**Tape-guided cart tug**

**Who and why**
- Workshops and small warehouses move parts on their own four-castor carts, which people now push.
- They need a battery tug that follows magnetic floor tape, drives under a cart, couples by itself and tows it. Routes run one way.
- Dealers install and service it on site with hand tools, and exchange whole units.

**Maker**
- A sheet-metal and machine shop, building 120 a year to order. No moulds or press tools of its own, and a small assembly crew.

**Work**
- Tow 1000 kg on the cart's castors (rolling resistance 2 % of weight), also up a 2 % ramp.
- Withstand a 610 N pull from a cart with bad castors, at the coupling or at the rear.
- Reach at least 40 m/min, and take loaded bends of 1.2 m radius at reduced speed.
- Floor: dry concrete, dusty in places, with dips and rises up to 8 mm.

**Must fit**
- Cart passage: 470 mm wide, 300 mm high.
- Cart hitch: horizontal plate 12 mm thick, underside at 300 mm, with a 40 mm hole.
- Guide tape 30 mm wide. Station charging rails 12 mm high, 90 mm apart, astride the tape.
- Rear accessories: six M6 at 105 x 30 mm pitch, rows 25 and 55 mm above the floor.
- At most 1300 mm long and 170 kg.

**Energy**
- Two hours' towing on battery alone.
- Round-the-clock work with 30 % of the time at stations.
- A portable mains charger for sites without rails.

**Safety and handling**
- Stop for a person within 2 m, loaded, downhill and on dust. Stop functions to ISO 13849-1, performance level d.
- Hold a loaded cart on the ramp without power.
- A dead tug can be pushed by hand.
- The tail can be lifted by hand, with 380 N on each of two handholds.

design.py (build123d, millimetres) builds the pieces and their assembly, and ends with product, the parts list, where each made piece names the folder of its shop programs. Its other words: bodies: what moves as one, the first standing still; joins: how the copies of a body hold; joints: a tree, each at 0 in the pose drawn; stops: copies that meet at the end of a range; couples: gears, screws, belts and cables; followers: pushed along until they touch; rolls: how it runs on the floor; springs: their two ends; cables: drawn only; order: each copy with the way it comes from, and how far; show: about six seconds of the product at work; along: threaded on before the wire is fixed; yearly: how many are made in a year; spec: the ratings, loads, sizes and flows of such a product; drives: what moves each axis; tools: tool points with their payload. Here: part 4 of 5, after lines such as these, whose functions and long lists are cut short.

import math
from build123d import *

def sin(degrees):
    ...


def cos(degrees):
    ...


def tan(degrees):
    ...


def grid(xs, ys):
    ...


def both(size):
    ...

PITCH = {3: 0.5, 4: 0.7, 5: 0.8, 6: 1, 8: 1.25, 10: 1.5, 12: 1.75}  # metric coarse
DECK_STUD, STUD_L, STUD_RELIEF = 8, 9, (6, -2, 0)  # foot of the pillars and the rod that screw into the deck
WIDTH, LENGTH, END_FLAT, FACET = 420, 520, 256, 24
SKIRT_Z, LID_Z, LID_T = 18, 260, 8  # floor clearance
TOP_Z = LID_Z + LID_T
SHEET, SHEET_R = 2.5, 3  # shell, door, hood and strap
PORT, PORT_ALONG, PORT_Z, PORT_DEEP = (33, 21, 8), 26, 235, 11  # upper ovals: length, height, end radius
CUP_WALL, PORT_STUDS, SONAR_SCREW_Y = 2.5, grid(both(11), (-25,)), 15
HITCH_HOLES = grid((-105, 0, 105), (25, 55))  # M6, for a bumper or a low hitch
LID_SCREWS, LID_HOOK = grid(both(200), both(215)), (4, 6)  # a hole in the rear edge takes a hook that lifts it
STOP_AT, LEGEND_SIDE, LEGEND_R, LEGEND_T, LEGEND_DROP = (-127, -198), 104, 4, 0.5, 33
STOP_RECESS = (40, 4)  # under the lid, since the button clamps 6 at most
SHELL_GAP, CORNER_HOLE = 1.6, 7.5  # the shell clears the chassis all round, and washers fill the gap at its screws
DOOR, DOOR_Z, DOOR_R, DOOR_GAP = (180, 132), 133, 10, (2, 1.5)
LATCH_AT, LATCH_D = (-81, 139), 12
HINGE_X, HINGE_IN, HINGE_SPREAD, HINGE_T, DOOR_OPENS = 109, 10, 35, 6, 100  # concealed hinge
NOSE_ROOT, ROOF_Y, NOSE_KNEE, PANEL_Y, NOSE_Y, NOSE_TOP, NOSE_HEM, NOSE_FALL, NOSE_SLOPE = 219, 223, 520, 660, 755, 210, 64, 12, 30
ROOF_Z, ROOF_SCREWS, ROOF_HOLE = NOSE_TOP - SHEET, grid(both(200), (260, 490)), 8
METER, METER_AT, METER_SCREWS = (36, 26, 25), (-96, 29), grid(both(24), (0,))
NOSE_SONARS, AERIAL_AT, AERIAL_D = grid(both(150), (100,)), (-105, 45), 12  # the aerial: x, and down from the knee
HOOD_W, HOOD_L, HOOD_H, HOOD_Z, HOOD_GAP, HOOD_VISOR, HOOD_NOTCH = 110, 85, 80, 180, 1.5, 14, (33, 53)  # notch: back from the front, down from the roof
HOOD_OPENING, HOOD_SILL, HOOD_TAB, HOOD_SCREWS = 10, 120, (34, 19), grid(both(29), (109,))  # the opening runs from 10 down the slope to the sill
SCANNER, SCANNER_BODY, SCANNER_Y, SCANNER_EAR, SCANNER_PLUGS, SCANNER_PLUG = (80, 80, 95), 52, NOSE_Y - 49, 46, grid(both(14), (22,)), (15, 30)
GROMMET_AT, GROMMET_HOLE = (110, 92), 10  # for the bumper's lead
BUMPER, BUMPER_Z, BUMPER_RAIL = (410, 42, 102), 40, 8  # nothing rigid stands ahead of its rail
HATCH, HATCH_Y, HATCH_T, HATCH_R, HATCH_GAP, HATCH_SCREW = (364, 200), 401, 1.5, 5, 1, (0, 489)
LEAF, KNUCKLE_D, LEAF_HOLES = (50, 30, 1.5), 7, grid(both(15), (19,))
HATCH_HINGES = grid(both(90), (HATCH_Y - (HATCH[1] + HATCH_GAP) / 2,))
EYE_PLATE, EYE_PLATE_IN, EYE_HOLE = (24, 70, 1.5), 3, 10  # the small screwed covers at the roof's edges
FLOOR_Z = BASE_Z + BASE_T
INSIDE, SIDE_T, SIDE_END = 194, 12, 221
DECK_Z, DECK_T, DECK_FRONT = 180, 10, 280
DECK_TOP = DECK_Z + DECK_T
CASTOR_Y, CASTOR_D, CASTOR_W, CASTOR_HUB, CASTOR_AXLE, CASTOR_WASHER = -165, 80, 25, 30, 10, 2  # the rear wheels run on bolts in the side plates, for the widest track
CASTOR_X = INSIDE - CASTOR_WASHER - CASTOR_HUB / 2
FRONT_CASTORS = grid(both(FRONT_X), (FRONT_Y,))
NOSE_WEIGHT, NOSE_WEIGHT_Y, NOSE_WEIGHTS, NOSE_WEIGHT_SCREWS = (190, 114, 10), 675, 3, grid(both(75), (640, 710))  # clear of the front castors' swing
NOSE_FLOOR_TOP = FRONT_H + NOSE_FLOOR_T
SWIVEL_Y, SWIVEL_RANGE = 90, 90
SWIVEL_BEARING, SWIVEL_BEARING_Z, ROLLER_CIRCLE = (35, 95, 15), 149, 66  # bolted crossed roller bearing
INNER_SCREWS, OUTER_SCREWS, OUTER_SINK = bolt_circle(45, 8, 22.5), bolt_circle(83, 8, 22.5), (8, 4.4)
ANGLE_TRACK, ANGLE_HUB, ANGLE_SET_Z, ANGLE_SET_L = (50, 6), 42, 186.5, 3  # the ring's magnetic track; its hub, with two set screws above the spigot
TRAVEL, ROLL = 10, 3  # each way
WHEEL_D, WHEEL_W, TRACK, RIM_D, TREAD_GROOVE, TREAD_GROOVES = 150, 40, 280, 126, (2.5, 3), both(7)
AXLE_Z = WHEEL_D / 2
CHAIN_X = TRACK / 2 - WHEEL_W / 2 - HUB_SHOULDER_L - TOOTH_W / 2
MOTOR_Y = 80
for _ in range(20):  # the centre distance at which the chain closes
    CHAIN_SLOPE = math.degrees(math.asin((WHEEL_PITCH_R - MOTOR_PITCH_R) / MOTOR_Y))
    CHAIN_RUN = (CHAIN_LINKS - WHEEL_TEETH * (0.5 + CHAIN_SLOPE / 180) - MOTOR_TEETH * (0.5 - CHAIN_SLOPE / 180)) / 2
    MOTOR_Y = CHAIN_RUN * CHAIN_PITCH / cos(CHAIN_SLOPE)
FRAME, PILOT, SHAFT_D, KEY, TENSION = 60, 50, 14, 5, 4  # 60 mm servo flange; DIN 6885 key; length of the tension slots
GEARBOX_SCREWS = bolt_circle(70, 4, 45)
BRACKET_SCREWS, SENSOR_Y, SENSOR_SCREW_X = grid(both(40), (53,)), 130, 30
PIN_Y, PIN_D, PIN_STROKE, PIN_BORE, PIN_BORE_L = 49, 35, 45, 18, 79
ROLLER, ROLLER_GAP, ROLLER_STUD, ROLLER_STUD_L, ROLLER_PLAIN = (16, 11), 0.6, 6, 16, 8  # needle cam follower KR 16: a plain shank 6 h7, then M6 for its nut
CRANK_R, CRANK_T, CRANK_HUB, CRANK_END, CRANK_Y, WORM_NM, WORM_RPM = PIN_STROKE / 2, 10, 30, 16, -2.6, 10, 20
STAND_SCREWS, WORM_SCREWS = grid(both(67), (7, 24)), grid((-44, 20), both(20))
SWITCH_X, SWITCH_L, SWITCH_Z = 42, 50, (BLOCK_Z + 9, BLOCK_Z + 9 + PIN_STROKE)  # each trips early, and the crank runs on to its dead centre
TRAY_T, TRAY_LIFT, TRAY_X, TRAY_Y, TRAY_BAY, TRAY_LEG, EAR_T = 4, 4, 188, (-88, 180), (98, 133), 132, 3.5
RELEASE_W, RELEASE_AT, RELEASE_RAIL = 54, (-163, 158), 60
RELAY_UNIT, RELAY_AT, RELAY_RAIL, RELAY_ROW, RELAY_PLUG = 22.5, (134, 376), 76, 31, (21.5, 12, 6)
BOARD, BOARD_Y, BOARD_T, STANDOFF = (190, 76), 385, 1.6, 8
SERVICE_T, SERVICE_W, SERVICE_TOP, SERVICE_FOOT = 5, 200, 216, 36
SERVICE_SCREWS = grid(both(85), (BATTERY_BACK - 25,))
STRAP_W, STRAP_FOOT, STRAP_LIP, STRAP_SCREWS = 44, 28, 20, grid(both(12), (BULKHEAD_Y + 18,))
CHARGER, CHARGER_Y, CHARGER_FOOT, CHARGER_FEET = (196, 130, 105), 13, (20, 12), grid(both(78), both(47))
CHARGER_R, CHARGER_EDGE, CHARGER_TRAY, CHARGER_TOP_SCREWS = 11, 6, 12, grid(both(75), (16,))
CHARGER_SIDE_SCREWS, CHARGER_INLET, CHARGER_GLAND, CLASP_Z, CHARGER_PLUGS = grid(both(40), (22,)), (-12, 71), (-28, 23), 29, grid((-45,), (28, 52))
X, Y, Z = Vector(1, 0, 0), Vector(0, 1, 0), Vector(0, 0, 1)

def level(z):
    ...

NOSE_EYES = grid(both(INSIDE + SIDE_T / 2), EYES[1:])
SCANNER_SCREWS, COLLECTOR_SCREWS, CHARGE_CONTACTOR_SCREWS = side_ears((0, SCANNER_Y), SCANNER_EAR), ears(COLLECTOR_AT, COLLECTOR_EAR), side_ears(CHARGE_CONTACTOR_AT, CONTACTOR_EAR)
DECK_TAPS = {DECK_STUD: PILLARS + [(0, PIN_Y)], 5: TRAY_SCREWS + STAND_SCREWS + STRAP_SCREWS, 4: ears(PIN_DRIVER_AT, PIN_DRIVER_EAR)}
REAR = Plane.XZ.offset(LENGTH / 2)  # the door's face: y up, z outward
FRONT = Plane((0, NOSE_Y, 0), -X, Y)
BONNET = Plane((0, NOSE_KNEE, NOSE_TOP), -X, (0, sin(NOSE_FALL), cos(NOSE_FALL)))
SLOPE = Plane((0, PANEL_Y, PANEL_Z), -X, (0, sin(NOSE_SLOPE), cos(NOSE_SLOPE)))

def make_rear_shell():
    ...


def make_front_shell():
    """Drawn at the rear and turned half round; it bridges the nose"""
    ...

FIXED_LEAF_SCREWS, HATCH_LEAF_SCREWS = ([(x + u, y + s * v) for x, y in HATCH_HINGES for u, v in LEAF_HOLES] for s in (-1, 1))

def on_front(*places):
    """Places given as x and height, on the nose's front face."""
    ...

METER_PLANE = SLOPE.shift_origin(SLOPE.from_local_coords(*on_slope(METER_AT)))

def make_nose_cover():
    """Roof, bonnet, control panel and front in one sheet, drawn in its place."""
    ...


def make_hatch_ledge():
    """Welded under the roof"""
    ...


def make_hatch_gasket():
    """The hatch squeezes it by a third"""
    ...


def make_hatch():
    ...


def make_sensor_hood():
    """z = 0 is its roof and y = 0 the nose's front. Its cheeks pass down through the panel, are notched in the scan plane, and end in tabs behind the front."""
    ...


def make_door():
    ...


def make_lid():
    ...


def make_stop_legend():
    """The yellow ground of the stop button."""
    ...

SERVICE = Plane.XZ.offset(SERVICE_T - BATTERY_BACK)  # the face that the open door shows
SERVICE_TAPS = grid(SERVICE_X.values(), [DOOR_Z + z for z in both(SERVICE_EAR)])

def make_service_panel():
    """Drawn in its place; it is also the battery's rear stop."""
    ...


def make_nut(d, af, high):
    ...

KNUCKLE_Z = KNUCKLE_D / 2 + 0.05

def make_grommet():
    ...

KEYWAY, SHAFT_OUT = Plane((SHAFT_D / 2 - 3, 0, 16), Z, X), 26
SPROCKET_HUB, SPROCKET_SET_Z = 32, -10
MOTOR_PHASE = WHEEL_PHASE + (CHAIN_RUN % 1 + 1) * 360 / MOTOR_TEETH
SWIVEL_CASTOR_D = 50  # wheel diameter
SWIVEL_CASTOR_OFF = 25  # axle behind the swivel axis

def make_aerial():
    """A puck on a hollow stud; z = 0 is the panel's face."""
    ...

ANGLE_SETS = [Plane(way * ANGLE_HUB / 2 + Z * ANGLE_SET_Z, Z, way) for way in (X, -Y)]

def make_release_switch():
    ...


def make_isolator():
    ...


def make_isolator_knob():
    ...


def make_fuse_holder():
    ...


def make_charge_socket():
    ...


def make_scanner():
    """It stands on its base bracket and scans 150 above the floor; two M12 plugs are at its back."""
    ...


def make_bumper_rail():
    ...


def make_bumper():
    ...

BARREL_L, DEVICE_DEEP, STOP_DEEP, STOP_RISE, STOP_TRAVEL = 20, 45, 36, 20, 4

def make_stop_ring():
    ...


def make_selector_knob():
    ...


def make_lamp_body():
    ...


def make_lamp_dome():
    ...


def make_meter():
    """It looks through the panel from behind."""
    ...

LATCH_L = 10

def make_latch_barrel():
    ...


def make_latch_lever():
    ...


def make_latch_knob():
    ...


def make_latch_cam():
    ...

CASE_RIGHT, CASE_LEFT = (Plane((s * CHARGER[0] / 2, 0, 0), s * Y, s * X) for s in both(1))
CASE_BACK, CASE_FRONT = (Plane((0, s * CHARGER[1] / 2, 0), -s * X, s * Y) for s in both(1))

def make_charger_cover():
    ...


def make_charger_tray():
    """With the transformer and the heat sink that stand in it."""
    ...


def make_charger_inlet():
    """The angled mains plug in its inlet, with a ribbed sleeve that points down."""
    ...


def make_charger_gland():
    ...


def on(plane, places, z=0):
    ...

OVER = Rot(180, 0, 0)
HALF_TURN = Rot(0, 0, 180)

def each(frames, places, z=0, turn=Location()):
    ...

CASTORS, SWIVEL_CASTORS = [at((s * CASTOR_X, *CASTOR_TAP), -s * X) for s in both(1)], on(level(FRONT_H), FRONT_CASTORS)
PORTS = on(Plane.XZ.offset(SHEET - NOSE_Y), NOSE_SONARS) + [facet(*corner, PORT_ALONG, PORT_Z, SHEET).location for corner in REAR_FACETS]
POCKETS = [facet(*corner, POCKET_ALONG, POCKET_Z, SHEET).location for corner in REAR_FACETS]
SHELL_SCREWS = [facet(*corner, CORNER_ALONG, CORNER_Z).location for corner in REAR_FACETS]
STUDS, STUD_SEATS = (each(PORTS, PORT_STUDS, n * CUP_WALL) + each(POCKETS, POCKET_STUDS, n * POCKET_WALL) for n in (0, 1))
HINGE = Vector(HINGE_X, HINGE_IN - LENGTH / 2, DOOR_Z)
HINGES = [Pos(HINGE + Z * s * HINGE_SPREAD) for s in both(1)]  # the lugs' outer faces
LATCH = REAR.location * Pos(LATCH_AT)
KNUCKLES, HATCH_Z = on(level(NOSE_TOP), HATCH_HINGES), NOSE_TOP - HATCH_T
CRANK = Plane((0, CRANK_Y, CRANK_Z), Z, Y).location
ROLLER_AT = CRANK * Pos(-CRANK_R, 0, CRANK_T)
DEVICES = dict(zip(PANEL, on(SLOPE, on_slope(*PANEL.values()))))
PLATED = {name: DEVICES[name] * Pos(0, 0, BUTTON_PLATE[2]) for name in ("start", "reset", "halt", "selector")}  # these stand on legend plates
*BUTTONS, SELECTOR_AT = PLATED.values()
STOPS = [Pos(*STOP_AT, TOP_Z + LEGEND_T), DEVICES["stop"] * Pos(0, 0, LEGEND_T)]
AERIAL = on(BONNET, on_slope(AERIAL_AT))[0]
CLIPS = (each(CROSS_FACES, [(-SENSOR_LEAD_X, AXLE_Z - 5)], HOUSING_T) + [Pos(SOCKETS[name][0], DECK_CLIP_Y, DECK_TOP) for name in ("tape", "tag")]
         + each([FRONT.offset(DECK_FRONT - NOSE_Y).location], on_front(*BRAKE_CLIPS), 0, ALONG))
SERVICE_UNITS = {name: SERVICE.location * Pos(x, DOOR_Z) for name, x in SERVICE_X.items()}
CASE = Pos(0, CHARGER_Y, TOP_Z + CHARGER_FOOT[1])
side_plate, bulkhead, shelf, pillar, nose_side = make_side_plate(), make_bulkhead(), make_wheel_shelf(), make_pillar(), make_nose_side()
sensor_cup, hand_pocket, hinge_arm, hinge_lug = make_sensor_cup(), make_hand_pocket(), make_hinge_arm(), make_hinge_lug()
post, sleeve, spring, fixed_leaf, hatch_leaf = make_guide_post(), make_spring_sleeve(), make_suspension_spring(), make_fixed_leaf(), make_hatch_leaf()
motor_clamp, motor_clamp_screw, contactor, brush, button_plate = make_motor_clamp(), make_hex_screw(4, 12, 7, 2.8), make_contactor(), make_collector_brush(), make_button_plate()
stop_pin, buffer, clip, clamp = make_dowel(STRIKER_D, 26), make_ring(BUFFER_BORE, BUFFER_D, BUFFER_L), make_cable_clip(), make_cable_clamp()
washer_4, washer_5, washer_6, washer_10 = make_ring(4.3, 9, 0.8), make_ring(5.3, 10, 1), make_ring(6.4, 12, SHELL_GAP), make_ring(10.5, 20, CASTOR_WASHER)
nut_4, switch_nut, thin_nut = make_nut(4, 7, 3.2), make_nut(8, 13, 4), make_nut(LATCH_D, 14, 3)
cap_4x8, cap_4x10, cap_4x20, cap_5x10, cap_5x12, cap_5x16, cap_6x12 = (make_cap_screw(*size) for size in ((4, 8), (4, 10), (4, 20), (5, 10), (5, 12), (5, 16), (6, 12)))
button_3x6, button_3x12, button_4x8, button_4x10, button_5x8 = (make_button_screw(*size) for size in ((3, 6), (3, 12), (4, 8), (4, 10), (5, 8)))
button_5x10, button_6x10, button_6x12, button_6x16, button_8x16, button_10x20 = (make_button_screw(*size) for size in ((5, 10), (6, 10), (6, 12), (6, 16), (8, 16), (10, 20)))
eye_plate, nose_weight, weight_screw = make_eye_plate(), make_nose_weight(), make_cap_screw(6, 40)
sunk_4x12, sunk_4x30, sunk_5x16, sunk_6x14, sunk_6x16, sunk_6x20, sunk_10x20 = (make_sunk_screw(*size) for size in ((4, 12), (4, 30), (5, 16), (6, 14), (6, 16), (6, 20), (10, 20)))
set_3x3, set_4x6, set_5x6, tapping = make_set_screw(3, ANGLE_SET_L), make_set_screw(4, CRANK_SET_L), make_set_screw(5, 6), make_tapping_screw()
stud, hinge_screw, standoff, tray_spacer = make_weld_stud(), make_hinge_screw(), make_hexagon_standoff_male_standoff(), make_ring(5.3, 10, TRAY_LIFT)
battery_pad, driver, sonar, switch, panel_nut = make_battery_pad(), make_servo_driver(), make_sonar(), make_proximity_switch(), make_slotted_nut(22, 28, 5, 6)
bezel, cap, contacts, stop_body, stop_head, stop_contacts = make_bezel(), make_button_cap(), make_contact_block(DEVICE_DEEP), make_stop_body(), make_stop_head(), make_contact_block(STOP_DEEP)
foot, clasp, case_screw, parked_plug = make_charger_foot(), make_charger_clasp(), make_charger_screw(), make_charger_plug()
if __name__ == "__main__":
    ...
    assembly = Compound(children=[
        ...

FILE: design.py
        *[place * cap_5x12 for place in on(level(DECK_TOP + SHEET), STRAP_SCREWS)],  # Strap screw
        Location() * make_service_panel(),  # Service panel-1
        *[place * cap_6x12 for place in on(level(FLOOR_Z + SERVICE_T), SERVICE_SCREWS)],  # Panel screw
        SERVICE_UNITS["main"] * make_isolator(),  # Main switch-1
        SERVICE_UNITS["main"] * make_isolator_knob(),  # Main switch knob-1
        SERVICE_UNITS["fuse"] * make_fuse_holder(),  # Fuse holder-1
        SERVICE_UNITS["charge"] * make_charge_socket(),  # Charge socket-1
        SERVICE_UNITS["release"] * make_release_switch(),  # Release switch-1
        *[place * cap_4x8 for place in on(SERVICE, SERVICE_TAPS, EAR_T)],  # Service screw

        Location() * make_rear_shell(),  # Rear shell-1
        HALF_TURN * make_front_shell(),  # Front shell-1
        *[Plane.YZ.offset(x).location * nose_side for x in (WIDTH / 2 - SHEET, -WIDTH / 2)],  # Nose side
        Location() * make_nose_cover(),  # Nose cover-1
        Pos(0, NOSE_Y, HOOD_Z) * make_sensor_hood(),  # Sensor hood-1
        *[place * button_4x8 for place in on(FRONT, HOOD_SCREWS)],  # Hood screw
        *[place * Pos(0, 0, SHEET) * washer_6 for place in SHELL_SCREWS],  # Shell washer
        *[place * OVER * button_6x10 for place in SHELL_SCREWS],  # Shell screw
        *[place * washer_6 for place in on(level(NOSE_TOP), ROOF_SCREWS)],  # Roof washer
        *[place * button_6x12 for place in on(level(NOSE_TOP + SHELL_GAP), ROOF_SCREWS)],  # Roof screw
        *[place * turn * eye_plate for place, turn in zip(on(level(NOSE_TOP), NOSE_EYES), (Location(), HALF_TURN))],  # Eye plate
        *[place * button_8x16 for place in on(level(NOSE_TOP + EYE_PLATE[2]), NOSE_EYES)],  # Eye screw
        Pos(0, 0, ROOF_Z - SHEET) * make_hatch_ledge(),  # Hatch ledge-1
        Pos(0, 0, ROOF_Z) * make_hatch_gasket(),  # Hatch gasket-1
        Pos(0, 0, HATCH_Z) * make_hatch(),  # Hatch-1
        *[place * HALF_TURN * fixed_leaf for place in KNUCKLES],  # Fixed leaf
        *[place * hatch_leaf for place in KNUCKLES],  # Hatch leaf
        *[place * button_4x10 for place in on(level(NOSE_TOP + LEAF[2]), FIXED_LEAF_SCREWS + HATCH_LEAF_SCREWS)],  # Leaf screw
        *[place * OVER * nut_4 for place in on(level(ROOF_Z - SHEET), FIXED_LEAF_SCREWS) + on(level(HATCH_Z), HATCH_LEAF_SCREWS)],  # Leaf nut
        Pos(*HATCH_SCREW, NOSE_TOP) * button_5x10,  # Hatch screw-1
        Pos(*HATCH_SCREW, ROOF_Z - SHEET) * OVER * make_nut(5, 9, 4),  # Hatch nut-1
        *[place * stud for place in STUDS],  # Weld stud
        *[place * sensor_cup for place in PORTS],  # Sensor cup
        *[place * hand_pocket for place in POCKETS],  # Hand pocket
        *[place * washer_4 for place in STUD_SEATS],  # Cup washer
        *[place * Pos(0, 0, 0.8) * nut_4 for place in STUD_SEATS],  # Cup nut
        *[place * Pos(0, 0, PORT_DEEP) * sonar for place in PORTS],  # Ultrasonic sensor
        *[place * tapping for place in each(PORTS, grid((0,), both(SONAR_SCREW_Y)), PORT_DEEP + 2)],  # Sonar screw
        Pos(0, SCANNER_Y, NOSE_FLOOR_TOP) * make_scanner(),  # Obstacle scanner-1
        *[place * cap_5x10 for place in on(level(NOSE_FLOOR_TOP + EAR_T), SCANNER_SCREWS)],  # Scanner screw
        AERIAL * make_aerial(),  # Aerial-1
        AERIAL * Pos(0, 0, -SHEET) * OVER * thin_nut,  # Aerial nut-1
        on(FRONT, on_front(GROMMET_AT))[0] * make_grommet(),  # Grommet-1
        *[place * clip for place in CLIPS],  # Cable clip
        FRONT.location * Pos(0, BUMPER_Z) * make_bumper_rail(),  # Bumper rail-1
        FRONT.location * Pos(0, BUMPER_Z, BUMPER_RAIL) * make_bumper(),  # Bumper-1
        *[place * button_6x16 for place in on(FRONT, HITCH_HOLES, BUMPER_RAIL)],  # Bumper screw

        *[DEVICES[name] * button_plate for name in PLATED],  # Button plate
        *[place * bezel for place in BUTTONS],  # Button bezel
        *[place * contacts for place in BUTTONS],  # Button contacts
        BUTTONS[0] * cap,  # Green button-1
        BUTTONS[1] * cap,  # Yellow button-1
        BUTTONS[2] * cap,  # Red button-1
        SELECTOR_AT * bezel,  # Selector bezel-1
        SELECTOR_AT * make_selector_knob(),  # Selector knob-1
        SELECTOR_AT * contacts,  # Selector contacts-1
        DEVICES["lamp"] * make_lamp_body(),  # Lamp-1
        DEVICES["lamp"] * make_lamp_dome(),  # Lamp dome-1
        METER_PLANE.location * make_meter(),  # Battery meter-1
        *[place * button_3x6 for place in on(METER_PLANE, METER_SCREWS)],  # Meter screw
        DEVICES["stop"] * make_stop_ring(),  # Stop ring-1
        *[place * stop_body for place in STOPS],  # Stop body
        *[place * stop_head for place in STOPS],  # Stop head
        *[place * stop_contacts for place in STOPS],  # Stop contacts
        *[place * OVER * panel_nut for place in [Pos(*STOP_AT, LID_Z + STOP_RECESS[1])] + [device * Pos(0, 0, -SHEET) for device in DEVICES.values()]],  # Panel nut

        REAR.location * Pos(0, DOOR_Z, -SHEET) * make_door(),  # Door-1
        *[place * Pos(0, 0, z) * hinge_lug for place, z in zip(HINGES, (-HINGE_T, 0))],  # Hinge lug
        *[place * Pos(0, 0, z) * hinge_arm for place, z in zip(HINGES, (1, -1.3 - HINGE_T))],  # Hinge arm
        *[place * turn * washer_5 for place, turn in zip(HINGES, (Location(), OVER))],  # Hinge washer
        *[place * turn * hinge_screw for place, turn in zip(HINGES, (Location(), OVER))],  # Hinge screw
        LATCH * make_latch_barrel(),  # Latch barrel-1
        LATCH * Pos(0, 0, -SHEET - 3) * thin_nut,  # Latch nut-1
        LATCH * make_latch_lever(),  # Latch lever-1
        LATCH * make_latch_knob(),  # Latch knob-1
        LATCH * make_latch_cam(),  # Latch cam-1
        Pos(0, 0, LID_Z) * make_lid(),  # Lid-1
        *[place * sunk_5x16 for place in on(level(TOP_Z), LID_SCREWS)],  # Lid screw
        Pos(*STOP_AT, TOP_Z) * make_stop_legend(),  # Stop legend-1

        CASE * make_charger_cover(),  # Charger cover-1
        CASE * make_charger_tray(),  # Charger tray-1
        *[place * foot for place in each([CASE], CHARGER_FEET)],  # Charger foot
        *[CASE * wall.location * clasp for wall in (CASE_FRONT, CASE_BACK)],  # Charger clasp
        *[place * case_screw for place in each([CASE], CHARGER_TOP_SCREWS, CHARGER[2]) + each([CASE * CASE_LEFT.location], CHARGER_SIDE_SCREWS)],  # Charger screw
        CASE * CASE_RIGHT.location * Pos(CHARGER_INLET) * make_charger_inlet(),  # Charger inlet-1
        CASE * CASE_RIGHT.location * Pos(CHARGER_GLAND) * make_charger_gland(),  # Charger gland-1
        *[place * parked_plug for place in each([CASE * CASE_BACK.location], CHARGER_PLUGS)],  # Charger plug
    ])


# ---------------------------------------------------------------- product
def copies(name, *numbers):
    return [f"{name}-{n}" for n in numbers]


def first(name, count):
    return copies(name, *range(1, count + 1))


def one(*names):
    return [f"{name}-1" for name in names]


def thread(d, start, end, male=False, pitch=None):
    return {"male": male, "d": d, "pitch": pitch or PITCH[d], "from": list(start), "to": list(end)}


def tapped(d, places, deep):
    return [thread(d, (x, y, 0), (x, y, -deep)) for x, y in places]


def made(material, finish, **more):
    return {"material": material, "finish": finish, **more}


def unit(name, finish, grams, material="steel", **more):
    return {"bought": name, "finish": finish, "material": material, "grams": grams, **more}


S235, C45, FREE_STEEL = "mild steel S235", "steel C45", "free-cutting steel 11SMnPb30"
WHITE, GREY, ZINC, BLACKENED, BLACK = "#f2f2f0 paint", "dark grey paint", "zinc steel", "blackened steel", "black plastic"
STUD_THREAD = [thread(DECK_STUD, (0, 0, STUD_RELIEF[1]), (0, 0, -STUD_L), True)]
MADE = {
    **{name: made(S235, GREY) for name in ("Base plate", "Side plate", "Bulkhead", "Wheel shelf", "End member", "Nose floor", "Bumper beam", "Nose weight")},
    "Deck": made(S235, GREY, threads=[thread(DECK_STUD, (x, y, DECK_T), (x, y, 0)) for x, y in DECK_TAPS[DECK_STUD]]),
    "Pillar": made(FREE_STEEL, ZINC, threads=STUD_THREAD),
    **{name: made(S235, WHITE) for name in ("Rear shell", "Front shell", "Nose side", "Nose cover", "Hatch ledge", "Hatch", "Eye plate", "Sensor hood", "Door", "Hinge arm", "Hinge lug")},
    "Hatch gasket": made("foam", "black rubber"),
    **{name: made("PA12", "#f2f2f0 plastic") for name in ("Sensor cup", "Hand pocket")},
    "Lid": made(S235, "#1673e0 paint"), "Top plate": made(S235, "#f7e61b paint"), "Stop legend": made("PET", "#f7e61b plastic"),
    **{name: made(C45, BLACKENED) for name in ("Fixed seat", "Rotating seat", "Guide post", "Spring sleeve", "Crosshead", "Roll pin", "Axle", "Wheel hub", "Tow pin")},
    "Bearing spacer": made(S235, BLACKENED),
    **{name: made("spring steel", "steel") for name in ("Suspension spring", "Pin spring")},
    **{name: made(S235, "#3a5f8a paint") for name in ("Cheek", "Cross plate")},
    "Chain guard": made("steel DC01", "#f7e61b paint"), "Sensor bracket": made("aluminium 5052-H32", "aluminium"),
    **{name: made(S235, ZINC) for name in ("Pin block", "Crank", "Pin motor stand", "Electrical plate", "Service panel", "Battery strap")},
    "Pin flange": made("cast iron", BLACKENED), "Spring rod": made(C45, BLACKENED, threads=STUD_THREAD),
    "Controller board": made("FR4", "green plastic"),
}
# All screws and studs of the chassis, the drive module and the pin unit go in with medium threadlocker.
# The gearbox screws have hexagon heads, so that a spanner reaches them behind the chain to tension it; so have the motor clamps' screws, over the motors.
STANDARD = {
    "ISO4762 M4x8": ["Unit screw", "Service screw", "Clamp screw"], "ISO4762 M4x10": ["Sensor screw"], "ISO4762 M4x20": ["Outer ring screw"],
    "ISO4762 M5x10": ["Bracket screw", "Contactor screw", "Collector screw", "Scanner screw"], "ISO4762 M5x12": ["Stand screw", "Strap screw"], "ISO4762 M5x16": ["Plate screw"],
    "ISO4762 M6x12": ["Panel screw"], "ISO4762 M6x10": ["Castor bolt"], "ISO4762 M6x40": ["Weight screw"], "ISO4017 M4x12": ["Motor clamp screw"], "ISO4017 M5x20": ["Gearbox screw"], "ISO4017 M10x45": ["Axle bolt"],
    "ISO7380 M3x6": ["Board screw", "Meter screw"], "ISO7380 M3x12": ["Encoder screw"], "ISO7380 M4x8": ["Guard screw", "Hood screw"], "ISO7380 M4x10": ["Leaf screw"],
    "ISO7380 M5x8": ["Rail screw"], "ISO7380 M5x10": ["Hatch screw"], "ISO7380 M6x12": ["Roof screw"], "ISO7380 M8x16": ["Eye screw"],
    "ISO7380 M6x16": ["Sprocket screw", "Bumper screw"], "ISO7380 M10x20": ["Post screw"],
    "ISO10642 M4x12": ["Worm screw"], "ISO10642 M4x30": ["Inner ring screw"], "ISO10642 M5x20": ["Neck screw"],
    "ISO10642 M6x14": ["Axle screw"], "ISO10642 M6x16": ["Flange screw"], "ISO10642 M10x20": ["Seat bolt"],
    "ISO4026 M3x3": ["Encoder set screw"], "ISO4026 M4x6": ["Crank set screw"], "ISO4026 M5x6": ["Sprocket set screw"], "TAPPING 2.9x9.5": ["Sonar screw"],
    "ISO4032 M4": ["Cup nut", "Leaf nut"], "ISO4032 M6": ["Roller nut"], "ISO4035 M8x1": ["Switch nut"],
    "ISO7089 M4": ["Cup washer"], "ISO7089 M5": ["Gearbox washer"], "ISO7089 M6": ["Shell washer", "Roof washer", "Castor washer"], "ISO7089 M10": ["Axle washer"], "NYLON M5": ["Hinge washer"],
    "BEARING 6204": ["Wheel inner ring", "Wheel outer ring"],
}
GEARMOTOR = "brushless servo gear motor 48 V 400 W 3000 rpm, 60 mm frame, planetary gearbox 15:1, 24 V spring brake 0.64 N m, encoder 2500 lines"
WORM_MOTOR = f"worm gear motor 48 V 60 W, {WORM_RPM} rpm, {WORM_NM} N m, self-locking, keyed shaft 14 mm"
CASTOR = "polyurethane wheel 80 x 25 on two sealed ball bearings, bore 10, hub 30, 120 kg"
SWIVEL_CASTOR = "low heavy-duty swivel castor, top plate 60 x 60, 50 x 20 polyurethane, 71 high, 75 kg"
CROSSED_ROLLER = "bolted crossed roller bearing 35 x 95 x 15, sealed, static 22.3 kN"
ANGLE_ENCODER = "hollow-shaft absolute magnetic encoder, set-screw hub with bore 35, air gap 0.5, 14 bit, 24 V 0.5 W, RS-485"
CAM_FOLLOWER, BUTT_HINGE = "needle cam follower KR 16, 28 long, stud 6 x 16 with M6", "butt hinge 50 x 60 x 1.5, stainless steel, four holes for M4"
PUCK = "puck aerial 2.4 GHz on an M12 stud, with its coaxial lead"
BUTTON, SELECTOR = "industrial push button 22 mm, momentary, 1 NO, 24 V", "selector switch 22 mm, manual or automatic, 1 NO"
STOP = "emergency stop button 22 mm, low 30 mm head, twist release, 2 NC"
LAMP, EDGE = "signal lamp 22 mm, LED, 24 V 0.5 W", "safety edge bumper 410 x 42 x 110, made to shape on its rail, 2 NC"
MAIN_SWITCH, QUARTER_TURN = "battery main switch, surface mounted, 60 V DC 50 A", "quarter-turn latch M12 with lever and knob, cam 21"
CHARGER_UNIT = "portable LiFePO4 battery charger, 230 V in, 58.4 V 8 A out, double insulated, with its leads"
COLLECTOR_UNIT = "charging collector for floor rails, two sprung brushes, 60 V 35 A, with a reed pilot switch"
BARREL_THREAD = [thread(22, (0, 0, -1), (0, 0, -15), True, 1.5)]
BOUGHT = {
    **{name: {"bought": standard} for standard, names in STANDARD.items() for name in names},
    "Lid screw": {"bought": "ISO10642 M5x16", "finish": ZINC}, "Shell screw": {"bought": "ISO7380 M6x10", "finish": BLACKENED}, "Top plate screw": {"bought": "ISO10642 M6x20", "finish": "#e8d61b paint"},
    "Gearbox": unit(GEARMOTOR, "aluminium", 1100, threads=tapped(5, GEARBOX_SCREWS, 12)), "Gearbox shaft": unit(GEARMOTOR, "steel", 60),
    "Drive motor": unit(GEARMOTOR, "black paint", 1100), "Motor brake": unit(GEARMOTOR, GREY, 450), "Motor encoder": unit(GEARMOTOR, BLACK, 70, "PA6"),
    "Key": unit("parallel key DIN6885 A 5 x 5 x 16, steel C45", "steel", 2.93, C45),
    "Motor sprocket": unit("sprocket 06B-1, 15 teeth, bore 14, keyway 5", "steel", 125, threads=[thread(5, (SPROCKET_HUB / 2, 0, SPROCKET_SET_Z), (SHAFT_D / 2 + 2.3, 0, SPROCKET_SET_Z))]),
    "Wheel sprocket": unit("plate sprocket 06B-1, 30 teeth, finish-bored 56, six holes on 67", "steel", 145),
    "Chain": unit("roller chain 06B-1, simplex, 40 pitches", "grey steel", 156),
    "Tyre": unit("cast polyurethane traction tread 150 x 40, grooved, bore 126, 75 Shore A, 250 kg", "#b8451f rubber", 420, "rubber"),
    "Axle nut": unit("bearing locknut KM4, M20x1, self-locking", "steel", 19, threads=[thread(20, (0, 0, 0), (0, 0, 6), pitch=1)]),
    "Hub circlip": unit("bore circlip DIN 472 47 x 1.75, groove 49.5 x 1.85", BLACKENED, 6.5, "spring steel", flexible=True),
    "Roll circlip": unit("shaft circlip DIN 471 16 x 1, groove 15.2 x 1.1", BLACKENED, 0.8, "spring steel", flexible=True),
    "Roll shim": unit("shim ring DIN 988 16 x 22 x 1", "steel", 1.4),
    "Swivel inner ring": unit(CROSSED_ROLLER, "steel", 270, threads=[thread(4, (x, y, 0), (x, y, SWIVEL_BEARING[2])) for x, y in INNER_SCREWS]), "Swivel outer ring": unit(CROSSED_ROLLER, "steel", 350),
    "Steering encoder": unit(ANGLE_ENCODER, BLACK, 25, "PA6"),
    "Encoder ring": unit(ANGLE_ENCODER, "aluminium", 40, "aluminium", threads=[thread(3, side.origin, side.origin - side.z_dir * (ANGLE_HUB - SWIVEL_BEARING[0]) / 2) for side in ANGLE_SETS]),
    "Cable liner": unit("flanged cable bushing 25 x 28 x 61, polyamide", "white plastic", 9, "PA6"),
    "Cable clamp": unit("two-way cable clamp for 7 and 5 mm, polypropylene, for one M4", BLACK, 5, "PP"), "Motor clamp": unit("three-way cable clamp for 7, 5 and 3 mm, polypropylene, for one M4", BLACK, 3, "PP"),
    **{name: unit(f"hardened dowel pin ISO 8734 {size}, m6", "steel", grams, "bearing steel 100Cr6") for name, size, grams in (("Striker", "10 x 32", 19), ("Stop pin", "10 x 26", 16), ("Roll stop", "8 x 65", 25), ("Seat dowel", "8 x 20", 8))},
    "Swivel buffer": unit("rubber buffer sleeve 20 x 14 for a 10 mm pin", "black rubber", 4, "rubber NBR"),
    "Plate seal": unit("self-adhesive foam sealing strip 7 x 2, 1 m", "black rubber", 2, "foam"),
    "Fixed leaf": unit(BUTT_HINGE, "stainless steel", 26, "stainless steel 304"), "Hatch leaf": unit(BUTT_HINGE, "stainless steel", 19, "stainless steel 304"),
    "Cable clip": unit("self-adhesive cable clip 12 x 12, for 4 mm", BLACK, 0.6, "PA6"),
    "Stop ring": unit("yellow legend ring 60, bore 22.3", "#f7e61b plastic", 1.7, "PET"),
    "Stop washer": unit("large washer ISO7093 M10, 30 x 2.5, zinc steel", ZINC, 12),
    "Post bush": unit("wrapped composite bush 20 x 23 x 20", "bronze", 15, "steel with bronze and PTFE lining"),
    "Roll bush": unit("flanged sintered bush 16 x 22 x 16, flange 28 x 3", "bronze", 24, "sintered bronze"),
    "Pin wiper": unit("metal-cased rod wiper 35 x 45 x 4", "black rubber", 8, "rubber NBR"),
    "Castor wheel": unit(CASTOR, "#b8451f rubber", 190, "rubber"), "Castor sleeve": unit(CASTOR, "steel", 28),
    "Front castor plate": unit(SWIVEL_CASTOR, ZINC, 105, "zinc steel"), "Front castor fork": unit(SWIVEL_CASTOR, ZINC, 85, "zinc steel"),
    "Front castor wheel": unit(SWIVEL_CASTOR, "#b8451f rubber", 45, "rubber"),
    "Tape sensor": unit("magnetic tape guide sensor 150 mm, 24 V 1.5 W, 0 to 5 V out", BLACK, 130, "ABS", threads=tapped(4, grid(both(SENSOR_SCREW_X), (0,)), 9)),
    "Tag reader": unit("RFID tag reader 13.56 MHz, 24 V 1 W, RS-485", "blue plastic", 90, "ABS", threads=tapped(4, grid(both(SENSOR_SCREW_X), (0,)), 9)),
    "Worm gearbox": unit(WORM_MOTOR, "zinc alloy", 620, "zinc", threads=tapped(4, WORM_SCREWS, 10)), "Pin motor": unit(WORM_MOTOR, "nickel", 380), "Worm shaft": unit(WORM_MOTOR, "steel", 66),
    "Crank key": unit("parallel key DIN6885 B 5 x 5 x 10, steel C45", "steel", 1.9, C45),
    "Roller stud": unit(CAM_FOLLOWER, "steel", 9, "bearing steel 100Cr6", threads=[thread(ROLLER_STUD, (0, 0, -ROLLER_PLAIN), (0, 0, -ROLLER_STUD_L), True)]),
    "Roller outer ring": unit(CAM_FOLLOWER, "steel", 10, "bearing steel 100Cr6"),
    "Pin driver": unit("DC motor driver 48 V 4 A, with current limit and a 24 V run input", "black paint", 45, "aluminium"),
    "Pin switch": unit("inductive proximity switch M8, 24 V PNP, 2 mm", "nickel", 15, "brass", threads=[thread(8, (0, 0, 0), (0, 0, -SWITCH_L), True, 1)]),
    "Plate spacer": unit("round spacer M5 x 4, bore 5.3, outside 10, steel", ZINC, 2),
    "Standoff": unit("male-female hexagon standoff M3 x 8 + 6, 5.5 across flats, brass", "brass", 1.78, "brass", threads=[thread(3, (0, 0, -0.75), (0, 0, -6), True), thread(3, (0, 0, STANDOFF), (0, 0, 2))]),
    "Servo driver": unit("servo driver 48 V, 15 A, 30 A peak, 24 V logic input, two-channel safe torque off (PL d), quick-stop input, encoder repeat, RS-485", "black paint", 320, "aluminium"),
    "Converter": unit("DC-DC converter 48 V to 24 V 4 A, fused", "aluminium", 160, "aluminium"),
    "Terminal block": unit("power distribution terminal block, 3 poles, 60 A, with two 5 A fused ways", "#d9d9d2 plastic", 110, "PA6"),
    "Radio": unit("radio modem 2.4 GHz, 24 V 1 W, RS-485, aerial socket", "blue plastic", 45, "ABS"), "Horn": unit("piezo horn 24 V 0.5 W", BLACK, 20, "ABS"),
    "Aerial": unit(PUCK, BLACK, 28, "ABS", threads=[thread(AERIAL_D, (0, 0, 0), (0, 0, -10), True, 1)]), "Aerial nut": unit(PUCK, "nickel", 1.5, "brass", threads=[thread(AERIAL_D, (0, 0, 0), (0, 0, 3), pitch=1)]),
    "Contactor": unit("DC contactor 60 V 50 A, coil 24 V, with a mirror contact", BLACK, 190, "PA6"),
    "Precharge unit": unit("precharge unit 60 V: 47 ohm 10 W resistor behind a force-guided relay, coil 24 V", "aluminium", 40, "aluminium"),
    "Charge collector": unit(COLLECTOR_UNIT, BLACK, 330, "PA6"), "Collector brush": unit(COLLECTOR_UNIT, "copper", 110, "copper"),
    "DIN rail": unit(f"DIN rail 35 x 7.5, {RELEASE_RAIL} long", ZINC, 20), "Relay rail": unit(f"DIN rail 35 x 7.5, {RELAY_RAIL} long", ZINC, 25),
    "Safety relay": unit("configurable safety relay, PL d, 24 V 5 W: six two-channel inputs, each with manual or automatic restart, speed monitor for two encoders, "
                         "ten safe outputs, two force-guided contacts 24 V 4 A, contactor feedback, coded plug-in terminals", "yellow plastic", 480, "PA6"),
    "Brake release unit": unit("DIN rail buffer module 24 V 1.2 Ah, 2 A out, with its charger and protection board", "grey plastic", 520, "PA6"),
    "Release switch": unit("key switch in a surface box, 24 V 4 A, 1 NO and 2 NC", "grey plastic", 55, "PA6"),
    "Battery": unit("LiFePO4 battery pack 48 V 20 Ah, steel case, with protection board (BMS, 45 A out, 20 A in, RS-485) and thermistor", "#1f3d63 paint", 10200),
    "Battery pad": unit("self-adhesive rubber pad 80 x 40 x 3", "black rubber", 11, "rubber EPDM"),
    "Main switch": unit(MAIN_SWITCH, BLACK, 120, "PA6"), "Main switch knob": unit(MAIN_SWITCH, "red plastic", 12, "PA6"),
    "Fuse holder": unit("fuse holder with MIDI fuse 58 V 30 A", BLACK, 45, "PA6"), "Charge socket": unit("charge socket, 2 poles and a pilot contact, 60 V, with a 15 A fuse, surface box", "grey plastic", 60, "PA6"),
    "Weld stud": unit("weld stud M4 x 10, ISO 13918 PT, steel 4.8, copper plated", "copper", 1.1, threads=[thread(4, (0, 0, 0.8), (0, 0, 10), True)]),
    "Hatch nut": unit("hexagon weld nut M5, 9 across flats, 4 high, steel", WHITE, 1.5, threads=[thread(5, (0, 0, 0), (0, 0, 4))]),
    "Ultrasonic sensor": unit("ultrasonic sensor 0.1 to 3 m, 24 V 0.5 W", BLACK, 22, "ABS"),
    "Obstacle scanner": unit("safety laser scanner, PL d, protective field to 3 m, two OSSD outputs, two-channel field inputs, 24 V 6 W, with its base bracket", BLACK, 850, "PC"),
    "Grommet": unit("sleeved rubber grommet for a 10 mm hole, bore 5, 2.5 mm panel", "black rubber", 0.8, "rubber", flexible=True),
    "Bumper rail": unit(EDGE, "aluminium", 350, "aluminium"), "Bumper": unit(EDGE, "black rubber", 800, "rubber EPDM"),
    "Button bezel": unit(BUTTON, "chrome", 14, "PA6", threads=BARREL_THREAD), "Button contacts": unit(BUTTON, "grey plastic", 19, "PA6"),
    **{f"{colour} button": unit(BUTTON, f"{colour.lower()} plastic", 3, "PC") for colour in ("Green", "Yellow", "Red")},
    "Selector bezel": unit(SELECTOR, "chrome", 14, "PA6", threads=BARREL_THREAD), "Selector knob": unit(SELECTOR, BLACK, 5, "PA6"), "Selector contacts": unit(SELECTOR, "grey plastic", 19, "PA6"),
    "Lamp": unit(LAMP, BLACK, 16, "PA6", threads=BARREL_THREAD), "Lamp dome": unit(LAMP, "clear", 5, "PC"),
    "Battery meter": unit("battery meter 36 x 26 for a 48 V LiFePO4 pack, LED display, 0.3 W", BLACK, 18, "ABS", threads=[thread(3, (x, y, -SHEET), (x, y, -SHEET - 5)) for x, y in METER_SCREWS]),
    "Button plate": unit("legend plate holder 30 x 45 for a 22 mm button", BLACK, 1.2, "PA6"),
    "Stop body": unit(STOP, "yellow plastic", 12, "PA6", threads=BARREL_THREAD), "Stop head": unit(STOP, "#e8141c plastic", 8, "PA6"), "Stop contacts": unit(STOP, "grey plastic", 22, "PA6"),
    "Panel nut": unit("slotted panel nut M22x1.5, 28 wide, 5 thick", "grey plastic", 3, "PA6", threads=[thread(22, (0, 0, 0), (0, 0, 5), pitch=1.5)]),
    "Hinge screw": unit("shoulder screw 5 x 8, M4, 12.9", BLACKENED, 3.7, threads=[thread(4, (0, 0, 0), (0, 0, -8), True)]),
    "Latch barrel": unit(QUARTER_TURN, "chrome", 6, "zinc", threads=[thread(LATCH_D, (0, 0, 0), (0, 0, -LATCH_L), True, 1)]),
    "Latch nut": unit(QUARTER_TURN, ZINC, 1.5, threads=[thread(LATCH_D, (0, 0, 0), (0, 0, 3), pitch=1)]),
    "Latch lever": unit(QUARTER_TURN, "chrome", 9, "zinc"), "Latch knob": unit(QUARTER_TURN, BLACK, 1.5, "PA6"), "Latch cam": unit(QUARTER_TURN, ZINC, 7),
    "Charger cover": unit(CHARGER_UNIT, "#0c0c0e paint", 650), "Charger tray": unit(CHARGER_UNIT, "#0c0c0e paint", 1700), "Charger foot": unit(CHARGER_UNIT, "black rubber", 5, "rubber"),
    "Charger clasp": unit(CHARGER_UNIT, "#0c0c0e paint", 5), "Charger screw": unit(CHARGER_UNIT, BLACKENED, 1), "Charger inlet": unit(CHARGER_UNIT, BLACK, 18, "PVC"),
    "Charger gland": unit(CHARGER_UNIT, "nickel", 8, "brass"), "Charger plug": unit(CHARGER_UNIT, BLACK, 22, "PVC"),
}
CHARGER_COPIES = one("Charger cover", "Charger tray", "Charger inlet", "Charger gland") + first("Charger foot", 4) + first("Charger clasp", 2) + first("Charger screw", 4) + first("Charger plug", 2)
HANDS = (("right", 1, 1), ("left", 2, -1))  # name, copy number, side


def share(name, count, n):
    """The copies that belong to the n-th of several like groups."""
    return copies(name, *range(count * (n - 1) + 1, count * n + 1))


BODIES = {
    "frame": one("Base plate"),
    "swivel": one("Rotating seat", "Swivel inner ring", "Encoder ring", "Cable liner", "Striker") + first("Inner ring screw", 8) + first("Encoder set screw", 2)
    + [c for name in ("Guide post", "Stop washer", "Post screw", "Suspension spring") for c in first(name, 2)],
    "crosshead": one("Crosshead", "Roll stop") + first("Spring sleeve", 2) + first("Post bush", 4) + first("Roll bush", 2),
    "module": one("Roll pin", "Tape sensor", "Tag reader")
    + [c for name in ("Cheek", "Cross plate", "Roll circlip", "Axle", "Bearing spacer", "Axle nut", "Gearbox", "Drive motor", "Motor brake", "Motor encoder", "Chain", "Chain guard", "Sensor bracket") for c in first(name, 2)]
    + [c for name in ("Cable clip", "Motor clamp", "Motor clamp screw") for c in first(name, 2)]
    + [c for name in ("Roll shim", "Wheel inner ring", "Guard screw", "Bracket screw", "Sensor screw") for c in first(name, 4)]
    + [c for name in ("Axle screw", "Gearbox washer", "Gearbox screw") for c in first(name, 8)],
    **{f"{hand} wheel": [f"{name}-{n}" for name in ("Wheel hub", "Tyre", "Hub circlip", "Wheel sprocket")] + share("Wheel outer ring", 2, n) + share("Sprocket screw", 6, n) for hand, n, _ in HANDS},
    **{f"{hand} gear shaft": [f"{name}-{n}" for name in ("Gearbox shaft", "Key", "Motor sprocket", "Sprocket set screw")] for hand, n, _ in HANDS},
    **{f"{hand} rear wheel": [f"Castor wheel-{n}"] for hand, n, _ in HANDS},
    **{f"{hand} front {part}": [f"Front castor {part}-{n}"] for hand, n, _ in HANDS for part in ("fork", "wheel")},
    "crank": one("Crank", "Worm shaft", "Crank key", "Roller stud", "Roller nut") + first("Crank set screw", 2),
    "roller": one("Roller outer ring"),
    "tow pin": one("Tow pin", "Pin block", "Neck screw"),
    "door": one("Door", "Latch barrel", "Latch nut") + first("Hinge arm", 2),
    "latch": one("Latch lever", "Latch knob", "Latch cam"),
    "hatch": one("Hatch") + first("Hatch leaf", 2) + share("Leaf screw", 4, 2) + share("Leaf nut", 4, 2), "hatch screw": one("Hatch screw"),
    "lid stop": ["Stop head-1"], "front stop": ["Stop head-2"],
    "charger": CHARGER_COPIES,
}


def joins(kind, piece, *others):
    return [[piece, other, kind] for other in others]


def pairs(kind, pieces, others):
    return [[a, b, kind] for a, b in zip(pieces, others)]


JOINS = [
    # MIG fillets on the chassis and the module's housing; TIG on the shell and the door, ground flush; studs by capacitor discharge
    *joins("weld", "Base plate-1", *first("Side plate", 2), *first("Bulkhead", 2), "End member-1"),
    *[join for n in (1, 2) for join in joins("weld", f"Side plate-{n}", *first("Bulkhead", 2), f"Wheel shelf-{n}", *one("Deck", "End member", "Nose floor", "Bumper beam"))],
    *joins("weld", "Bulkhead-1", "Deck-1", *first("Wheel shelf", 2)), *joins("weld", "Bulkhead-2", "Deck-1", "Nose floor-1"),
    *[join for n in (1, 2) for join in joins("weld", f"Cheek-{n}", *first("Cross plate", 2))],
    *joins("weld", "Rear shell-1", "Front shell-1", *first("Hinge lug", 2)), *joins("weld", "Front shell-1", *first("Nose side", 2)),
    *joins("weld", "Nose cover-1", *first("Nose side", 2), *one("Front shell", "Hatch ledge")),
    *pairs("weld", first("Weld stud", 16), 4 * one("Nose cover") + 12 * one("Rear shell")),
    *joins("weld", "Door-1", *first("Hinge arm", 2)), *joins("weld", "Hatch ledge-1", "Hatch nut-1"),
    *joins("press", "Fixed seat-1", "Seat dowel-1", *first("Stop pin", 2)),
    *pairs("press", first("Stop pin", 2), first("Swivel buffer", 2)),
    *joins("press", "Rotating seat-1", *one("Cable liner", "Striker"), *first("Guide post", 2)),
    *joins("press", "Crosshead-1", "Roll stop-1", *first("Spring sleeve", 2), *first("Roll bush", 2)),
    *pairs("press", first("Spring sleeve", 2) * 2, first("Post bush", 4)),
    *[join for n in (1, 2) for join in joins("press", f"Wheel hub-{n}", *share("Wheel outer ring", 2, n))],
    *pairs("glue", first("Wheel hub", 2), first("Tyre", 2)),  # the rim is blasted and primed first
    *joins("press", "Pin flange-1", "Pin wiper-1"),
    *joins("glue", "Battery-1", *first("Battery pad", 2)),  # pads, legend, seals and clips are self-adhesive
    *pairs("glue", one("Lid", "Top plate", "Hatch ledge"), one("Stop legend", "Plate seal", "Hatch gasket")),
    *pairs("glue", first("Cross plate", 2) + 2 * one("Deck") + 2 * ["Bulkhead-2"], first("Cable clip", 6)),
    *pairs("snap", one("DIN rail", "Relay rail", "Nose cover"), one("Brake release unit", "Safety relay", "Grommet")),
]


def joint(name, kind, parent, point, axis, moves=None, **more):
    return {"name": name, "type": kind, "on": parent, "moves": moves or name, "at": list(point), "axis": list(axis), **more}


HATCH_AXIS = Vector(0, HATCH_HINGES[0][1], NOSE_TOP + KNUCKLE_Z)
TO_LID = Vector(0, LENGTH / 2, TOP_Z) - HATCH_AXIS
HATCH_OPENS = round(TO_LID.get_angle(Y) + math.degrees(math.asin(KNUCKLE_Z / TO_LID.length)), 1)  # past upright, until it leans on the lid
HATCH_TURNS = 13 * 360
JOINTS = [
    joint("swivel", "hinge", "frame", (0, SWIVEL_Y, SWIVEL_BEARING_Z), Z, range=[-SWIVEL_RANGE, SWIVEL_RANGE]),
    joint("suspension", "slide", "swivel", (0, SWIVEL_Y, AXLE_Z), Z, "crosshead", range=[-TRAVEL, TRAVEL]),  # drawn on a level floor; it goes down where the floor dips
    # The roll is free at any height and follows an uneven floor; on a flat one the module has to rise first
    joint("module roll", "hinge", "crosshead", (0, SWIVEL_Y, AXLE_Z), Y, "module", range=[-ROLL, ROLL], after={"suspension": TRAVEL}, holds_by="load"),
    *[joint(f"{hand} wheel", "hinge", "module", (s * TRACK / 2, SWIVEL_Y, AXLE_Z), -X) for hand, _, s in HANDS],
    *[joint(f"{hand} gear shaft", "hinge", "module", (s * CHAIN_X, SWIVEL_Y + s * MOTOR_Y, AXLE_Z), -X) for hand, _, s in HANDS],
    *[joint(f"{hand} rear wheel", "hinge", "frame", (s * CASTOR_X, CASTOR_Y, CASTOR_D / 2), -X) for hand, _, s in HANDS],
    *[joint(f"{hand} front fork", "hinge", "frame", place.position, Z) for (hand, _, _), place in zip(HANDS, SWIVEL_CASTORS)],
    *[joint(f"{hand} front wheel", "hinge", f"{hand} front fork", (x, y - SWIVEL_CASTOR_OFF, SWIVEL_CASTOR_D / 2), -X) for (hand, _, _), (x, y) in zip(HANDS, FRONT_CASTORS)],
    joint("pin crank", "hinge", "frame", CRANK.position, Y, "crank"),
    joint("roller", "hinge", "crank", ROLLER_AT.position, Y),
    joint("tow pin", "slide", "frame", (0, PIN_Y, LID_Z), Z, range=[0, PIN_STROKE]),
    joint("door", "hinge", "frame", HINGE, Z, range=[0, DOOR_OPENS], after={"latch": 90}, holds_by="hand"),
    joint("latch", "hinge", "door", LATCH.position, -Y, range=[0, 90], holds_by=["Latch cam-1", "Rear shell-1"]),
    joint("hatch screw", "screw", "frame", (*HATCH_SCREW, NOSE_TOP), Z, range=[0, HATCH_TURNS], pitch=PITCH[5], comes_out=True),
    joint("hatch", "hinge", "frame", HATCH_AXIS, X, range=[0, HATCH_OPENS], after={"hatch screw": HATCH_TURNS}, holds_by="hand"),
    joint("lid stop", "slide", "frame", STOPS[0].position, -Z, range=[0, STOP_TRAVEL], holds_by=["Stop head-1", "Stop body-1"]),
    joint("front stop", "slide", "frame", STOPS[1].position, -SLOPE.z_dir, range=[0, STOP_TRAVEL], holds_by=["Stop head-2", "Stop body-2"]),
    joint("charger", "slide", "frame", CASE.position, Z, range=[0, 120], loose=True),
]


# ---------------------------------------------------------------- order of assembly
def put(names, way=Z, travel=40):
    return {"put": [names] if isinstance(names, str) else names, "from": [round(v, 4) for v in way], "travel": travel}


def start(*names):
    return {"put": list(names)}


def group(name, steps, way, travel):
    return [{"group": name, "steps": steps}, put("@" + name, way, travel)]


def wheel_steps(n, out):
    inner, outer = share("Wheel inner ring", 2, n), share("Wheel outer ring", 2, n)
    return [start(f"Wheel hub-{n}"), put(f"Tyre-{n}", out, 50), put([inner[0], outer[0]], out, 60), put(f"Bearing spacer-{n}", out, 50), put([inner[1], outer[1]], out, 30),
            put(f"Hub circlip-{n}", out, 15), put(f"Wheel sprocket-{n}", -out, 15), put(share("Sprocket screw", 6, n), -out, 20)]


def motor_steps(n, s):
    out, ahead = X * s, Y * s
    return [put(f"Sensor bracket-{n}", ahead, 20), put(share("Bracket screw", 2, n), ahead, 15),
            put(("Tape sensor-1", "Tag reader-1")[n - 1], -Z, 20), put(share("Sensor screw", 2, n), Z, 15),
            {"put": [f"{name}-{n}" for name in ("Gearbox", "Drive motor", "Motor brake", "Motor encoder", "Gearbox shaft")], "path": [list(-out * (SHAFT_OUT + 1)), list(Z * 10 + ahead * 90)]},
            put(share("Gearbox washer", 4, n), out, 10), put(share("Gearbox screw", 4, n), out, 25),
            {"put": [f"Motor clamp-{n}"], "path": [list(Z * 3), list(ahead * 90)]}, put(f"Motor clamp screw-{n}", Z, 13)]  # the cables are plugged in and clamped once the motor is in


def drive_steps(n, s):
    out, ahead = X * s, Y * s
    keyway = ahead * cos(MOTOR_PHASE) + Z * sin(MOTOR_PHASE)
    return [put(f"Key-{n}", keyway, 4), put(f"Motor sprocket-{n}", out, 30), put(f"Sprocket set screw-{n}", keyway, 10),
            *group(f"wheel {n}", wheel_steps(n, out), out, 70), put(f"Axle nut-{n}", out, 15), {"put": [f"Chain-{n}"], "in_place": "wound"},  # closed by a connecting link
            put(f"Chain guard-{n}", ahead, 110), put(share("Guard screw", 2, n), ahead, 12)]


SWIVEL_STEPS = [
    start("Rotating seat-1"), put(first("Guide post", 2), Z, 135), put("Striker-1", Z, 20), put("Cable liner-1", Z, 65),
    *group("fixed seat", [start("Fixed seat-1"), put("Seat dowel-1", Z, 15), put(one("Steering encoder", "Encoder ring"), -Z, 30), put(first("Encoder screw", 2), -Z, 30),
                          put(one("Swivel inner ring", "Swivel outer ring"), -Z, 20), put(first("Outer ring screw", 8), -Z, 25),
                          put(first("Stop pin", 2), -Z, 30), put(first("Swivel buffer", 2), -Z, 20)], Z, 45),
    put(first("Inner ring screw", 8), -Z, 35), *[put(f"Encoder set screw-{n}", side.z_dir, 10) for n, side in enumerate(ANGLE_SETS, 1)],  # tightened with the ring pressed down on the bearing
    put(first("Suspension spring", 2), -Z, 115),
    *group("crosshead", [start("Crosshead-1"), put("Roll bush-1", Y, 20), put("Roll bush-2", -Y, 20), put(first("Spring sleeve", 2), Z, 60),
                         put(copies("Post bush", 1, 2), -Z, 25), put(copies("Post bush", 3, 4), Z, 25)], -Z, 100),
    put(first("Stop washer", 2), -Z, 20), put(first("Post screw", 2), -Z, 25)]  # a press holds the springs down until the screws are in
MODULE_STEPS = [
    start("Cheek-1"), put(first("Cross plate", 2), -X, 20), put("Cheek-2", -X, 20),
    *[step for _, n, s in HANDS for step in (put(f"Axle-{n}", X * s, 15), put(share("Axle screw", 4, n), X * s, 20), put(f"Cable clip-{n}", Y * s, 15))],
    *group("swivel", SWIVEL_STEPS, Z, 110), put(copies("Roll shim", 1, 2), -Z, 60), put("Roll pin-1", Y, 80),
    *[step for _, n, s in HANDS for step in (put(f"Roll shim-{n + 2}", Y * s, 10), put(f"Roll circlip-{n}", Y * s, 10))], put("Roll stop-1", Y, 75),
    *motor_steps(1, 1), *motor_steps(2, -1), *drive_steps(1, 1), *drive_steps(2, -1)]
PIN_STEPS = [
    put("Spring rod-1", Z, 15), put("Pin spring-1", Z, 75),
    *group("tow pin", [start("Tow pin-1"), put("Pin block-1", -Y, 15), put("Neck screw-1", -Y, 35)], Z, 85),
    *group("pin drive", [
        start("Pin motor stand-1"), put(one("Worm gearbox", "Pin motor", "Worm shaft"), -Y, 20), put(first("Worm screw", 4), Y, 15), put("Crank key-1", Z, 5),
        *group("crank", [start("Crank-1"), put(one("Roller stud", "Roller outer ring"), Y, 20), put("Roller nut-1", -Y, 10)], Y, 20),
        put("Crank set screw-1", Z, 12), put("Crank set screw-2", X, 12),
        put(first("Pin switch", 2), Y, 35), put(copies("Switch nut", 1, 2), Y, 30), put(copies("Switch nut", 3, 4), -Y, 30)], Z, 90),
    put(first("Stand screw", 4), Z, 15)]

ELECTRIC_STEPS = [
    put(first("Plate spacer", 6), Z, 10),
    *group("electrical plate", [start("Electrical plate-1"), put(first("Servo driver", 2) + one("Converter", "Terminal block") + first("Cable clamp", 2), Z, 30),
                                put(first("Unit screw", 8) + first("Clamp screw", 2), Z, 20)], Z, 90),
    put(first("Plate screw", 6), Z, 20), put(one("Pin driver", "Radio", "Horn", "Precharge unit") + copies("Cable clip", 3, 4), Z, 160), put(copies("Unit screw", *range(9, 17)), Z, 12),
    put(copies("Cable clip", 5, 6), Y, 15), put("Obstacle scanner-1", Z, 100), put(first("Scanner screw", 2), Z, 15),
    put(one("Charge collector") + first("Collector brush", 2), -Z, 80), put(first("Collector screw", 2), -Z, 15),
    put(first("Standoff", 6), Z, 10), put("Controller board-1", Z, 100), put(first("Board screw", 6), Z, 10), put(first("Contactor", 2), Z, 160), put(first("Contactor screw", 4), Z, 15),
    *[step for n, way, rail, module in ((1, -Y, "DIN rail-1", "Brake release unit-1"), (2, Z, "Relay rail-1", "Safety relay-1"))
      for step in (put(rail, way, 20), put(share("Rail screw", 2, n), way, 12), put(module, way, 20))],
    *group("battery", [start("Battery-1"), put("Battery pad-1", X, 10), put("Battery pad-2", -X, 10)], Z, 240),
    *group("service panel", [start("Service panel-1"), put(one("Main switch", "Main switch knob"), -Y, 20), put(one("Fuse holder", "Charge socket", "Release switch"), -Y, 20),
                             put(first("Service screw", 8), -Y, 10)], Z, 200),
    put(first("Panel screw", 2), Z, 240), put("Battery strap-1", Z, 40), put(first("Strap screw", 2), Z, 15)]


def at_corner(name, n):
    """The copies on the studs of a sensor cup and, at the rear, of its hand pocket."""
    return share(name, 2, n) + (share(name, 4, n) if n > 2 else [])


INWARD = [Plane(port).z_dir for port in PORTS]
SHELL_STEPS = [
    start("Rear shell-1"), put(first("Hinge lug", 2), Y, 20), put("Front shell-1", Y, 20), put(first("Nose side", 2), Y, 20), put("Nose cover-1", Y, 60),
    put("Hatch ledge-1", -Z, 20), put("Hatch nut-1", -Z, 10),
    *[put(at_corner("Weld stud", n), way, 15) for n, way in enumerate(INWARD, 1)],
    *group("door", [start("Door-1"), put(first("Hinge arm", 2), Y, 20), put(one("Latch barrel", "Latch lever", "Latch knob"), -Y, 20), put("Latch nut-1", Y, 15), put("Latch cam-1", Y, 10)], Y, 60),
    {"put": first("Hinge washer", 2), "path": [[0, 60, 0], [0, 0, 180]]}, put("Hinge screw-1", Z, 20), put("Hinge screw-2", -Z, 20),
    *[put(f"Hand pocket-{n}", way, 15) for n, way in enumerate(INWARD[2:], 1)],
    *[step for n, way in enumerate(INWARD, 1) for step in (
        *group(f"sonar {n}", [start(f"Sensor cup-{n}"), put(f"Ultrasonic sensor-{n}", way, 15), put(share("Sonar screw", 2, n), way, 25)], way, 15),
        put(at_corner("Cup washer", n), way, 120), put(at_corner("Cup nut", n), way, 120))],
    put("Grommet-1", Y, 15), put("Aerial-1", BONNET.z_dir, 15), put("Aerial nut-1", -BONNET.z_dir, 15),
    put(one("Stop ring") + first("Button plate", 4), SLOPE.z_dir, 10), put("Battery meter-1", -SLOPE.z_dir, 15), put(first("Meter screw", 2), SLOPE.z_dir, 10),
    *[put(parts, SLOPE.z_dir, 50) for parts in (["Button bezel-1", "Green button-1"], ["Button bezel-2", "Yellow button-1"], ["Button bezel-3", "Red button-1"],
                                                one("Selector bezel", "Selector knob"), one("Lamp", "Lamp dome"), ["Stop body-2", "Stop head-2"])],
    put(copies("Panel nut", *range(2, 8)), -SLOPE.z_dir, 50), put(first("Button contacts", 3) + ["Selector contacts-1", "Stop contacts-2"], -SLOPE.z_dir, 15),
    put("Hatch gasket-1", Z, 10), put("Hatch-1", Z, 10), *[put([f"Fixed leaf-{n}", f"Hatch leaf-{n}"], Z, 10) for n in (1, 2)],
    put(first("Leaf screw", 8), Z, 15), put(first("Leaf nut", 8), -Z, 10)]
ORDER = [
    start("Base plate-1"), put(first("Bulkhead", 2)), put("Deck-1"), put(first("Wheel shelf", 2), -Y), put("Nose floor-1", Y),
    put("Side plate-1", X), put("Side plate-2", -X), put("End member-1", -Y), put("Bumper beam-1", Y),
    *[step for _, n, s in HANDS for step in (
        {"group": f"rear wheel {n}", "steps": [start(f"Castor wheel-{n}", f"Castor sleeve-{n}"), put(f"Axle washer-{2 * n}", -X * s, 10), put(f"Axle bolt-{n}", -X * s, 50), put(f"Axle washer-{2 * n - 1}", X * s, 15)]},
        {"put": [f"@rear wheel {n}"], "path": [list(-X * s * SIDE_T), list(-Z * 100)]},
        put([f"Front castor {part}-{n}" for part in ("plate", "fork", "wheel")], -Z, 100))],
    put(first("Castor washer", 8), -Z, 10), put(first("Castor bolt", 8), -Z, 15),
    *[put(weight, -Z, 60) for weight in first("Nose weight", NOSE_WEIGHTS)], put(first("Weight screw", 4), -Z, 50),
    *group("drive module", MODULE_STEPS, -Z, 180), put(first("Seat bolt", 4), Z, 25),
    put(first("Pillar", 4), Z, 15), *PIN_STEPS, *ELECTRIC_STEPS,
    *group("shell", SHELL_STEPS, Z, 260), put(first("Shell washer", 2), -Z, 25), *[put(f"Shell screw-{n}", -way, 12) for n, way in enumerate(INWARD[2:], 1)],
    put(first("Roof washer", 4) + first("Eye plate", 2), Z, 10), put(first("Roof screw", 4) + first("Eye screw", 2) + one("Hatch screw"), Z, 20),
    put("Sensor hood-1", Z, 90), put(first("Hood screw", 2), Y, 12), put(one("Bumper rail", "Bumper"), Y, 20), put(first("Bumper screw", 6), Y, 130),
    *group("top plate", [start("Top plate-1"), put("Plate seal-1", Z, 10), *group("pin flange", [start("Pin flange-1"), put("Pin wiper-1", Z, 10)], Z, 90), put(first("Flange screw", 6), Z, 18)], Z, 90),
    put(first("Top plate screw", 4), Z, 25),
    *group("lid", [start("Lid-1"), put("Stop legend-1", Z, 10), put(["Stop body-1", "Stop head-1"], Z, 25), put("Panel nut-1", -Z, 20), put("Stop contacts-1", -Z, 15)], Z, 50),
    put(first("Lid screw", 4), Z, 20), put(CHARGER_COPIES, Z, 30)]


# ---------------------------------------------------------------- cables
def lead(d, colour, *way):
    """A cable along straight runs, bent round each corner; a name among the corners says which body carries it from there on."""
    body, corners = "frame", []
    for item in way:
        if isinstance(item, str):
            body = item
        else:
            corners.append((body, Vector(item)))
    runs = [b - a for (_, a), (_, b) in zip(corners, corners[1:])]
    through = [(*corners[0], runs[0])]
    for (body, corner), before, after in zip(corners[1:], runs, runs[1:]):
        reach = 3.15 * d * tan(before.get_angle(after) / 2)
        for point, run in ((corner - before.normalized() * reach, before), (corner + after.normalized() * reach, after)):
            if (point - through[-1][1]).length > 2:
                through.append((body, point, run))
    if (corners[-1][1] - through[-1][1]).length < 2:
        through.pop()
    through.append((*corners[-1], runs[-1]))
    return {"d": d, "finish": f"{colour} rubber", "through": [[body, [round(v, 2) for v in point], [round(v, 3) for v in run.normalized()]] for body, point, run in through]}


def twin(*way, across=X):
    """Two single cores side by side, one to each pole of a socket."""
    return [lead(1.6, colour, *[Vector(point) + across * x for point in way]) for colour, x in (("red", 1.25), ("black", -1.25))]
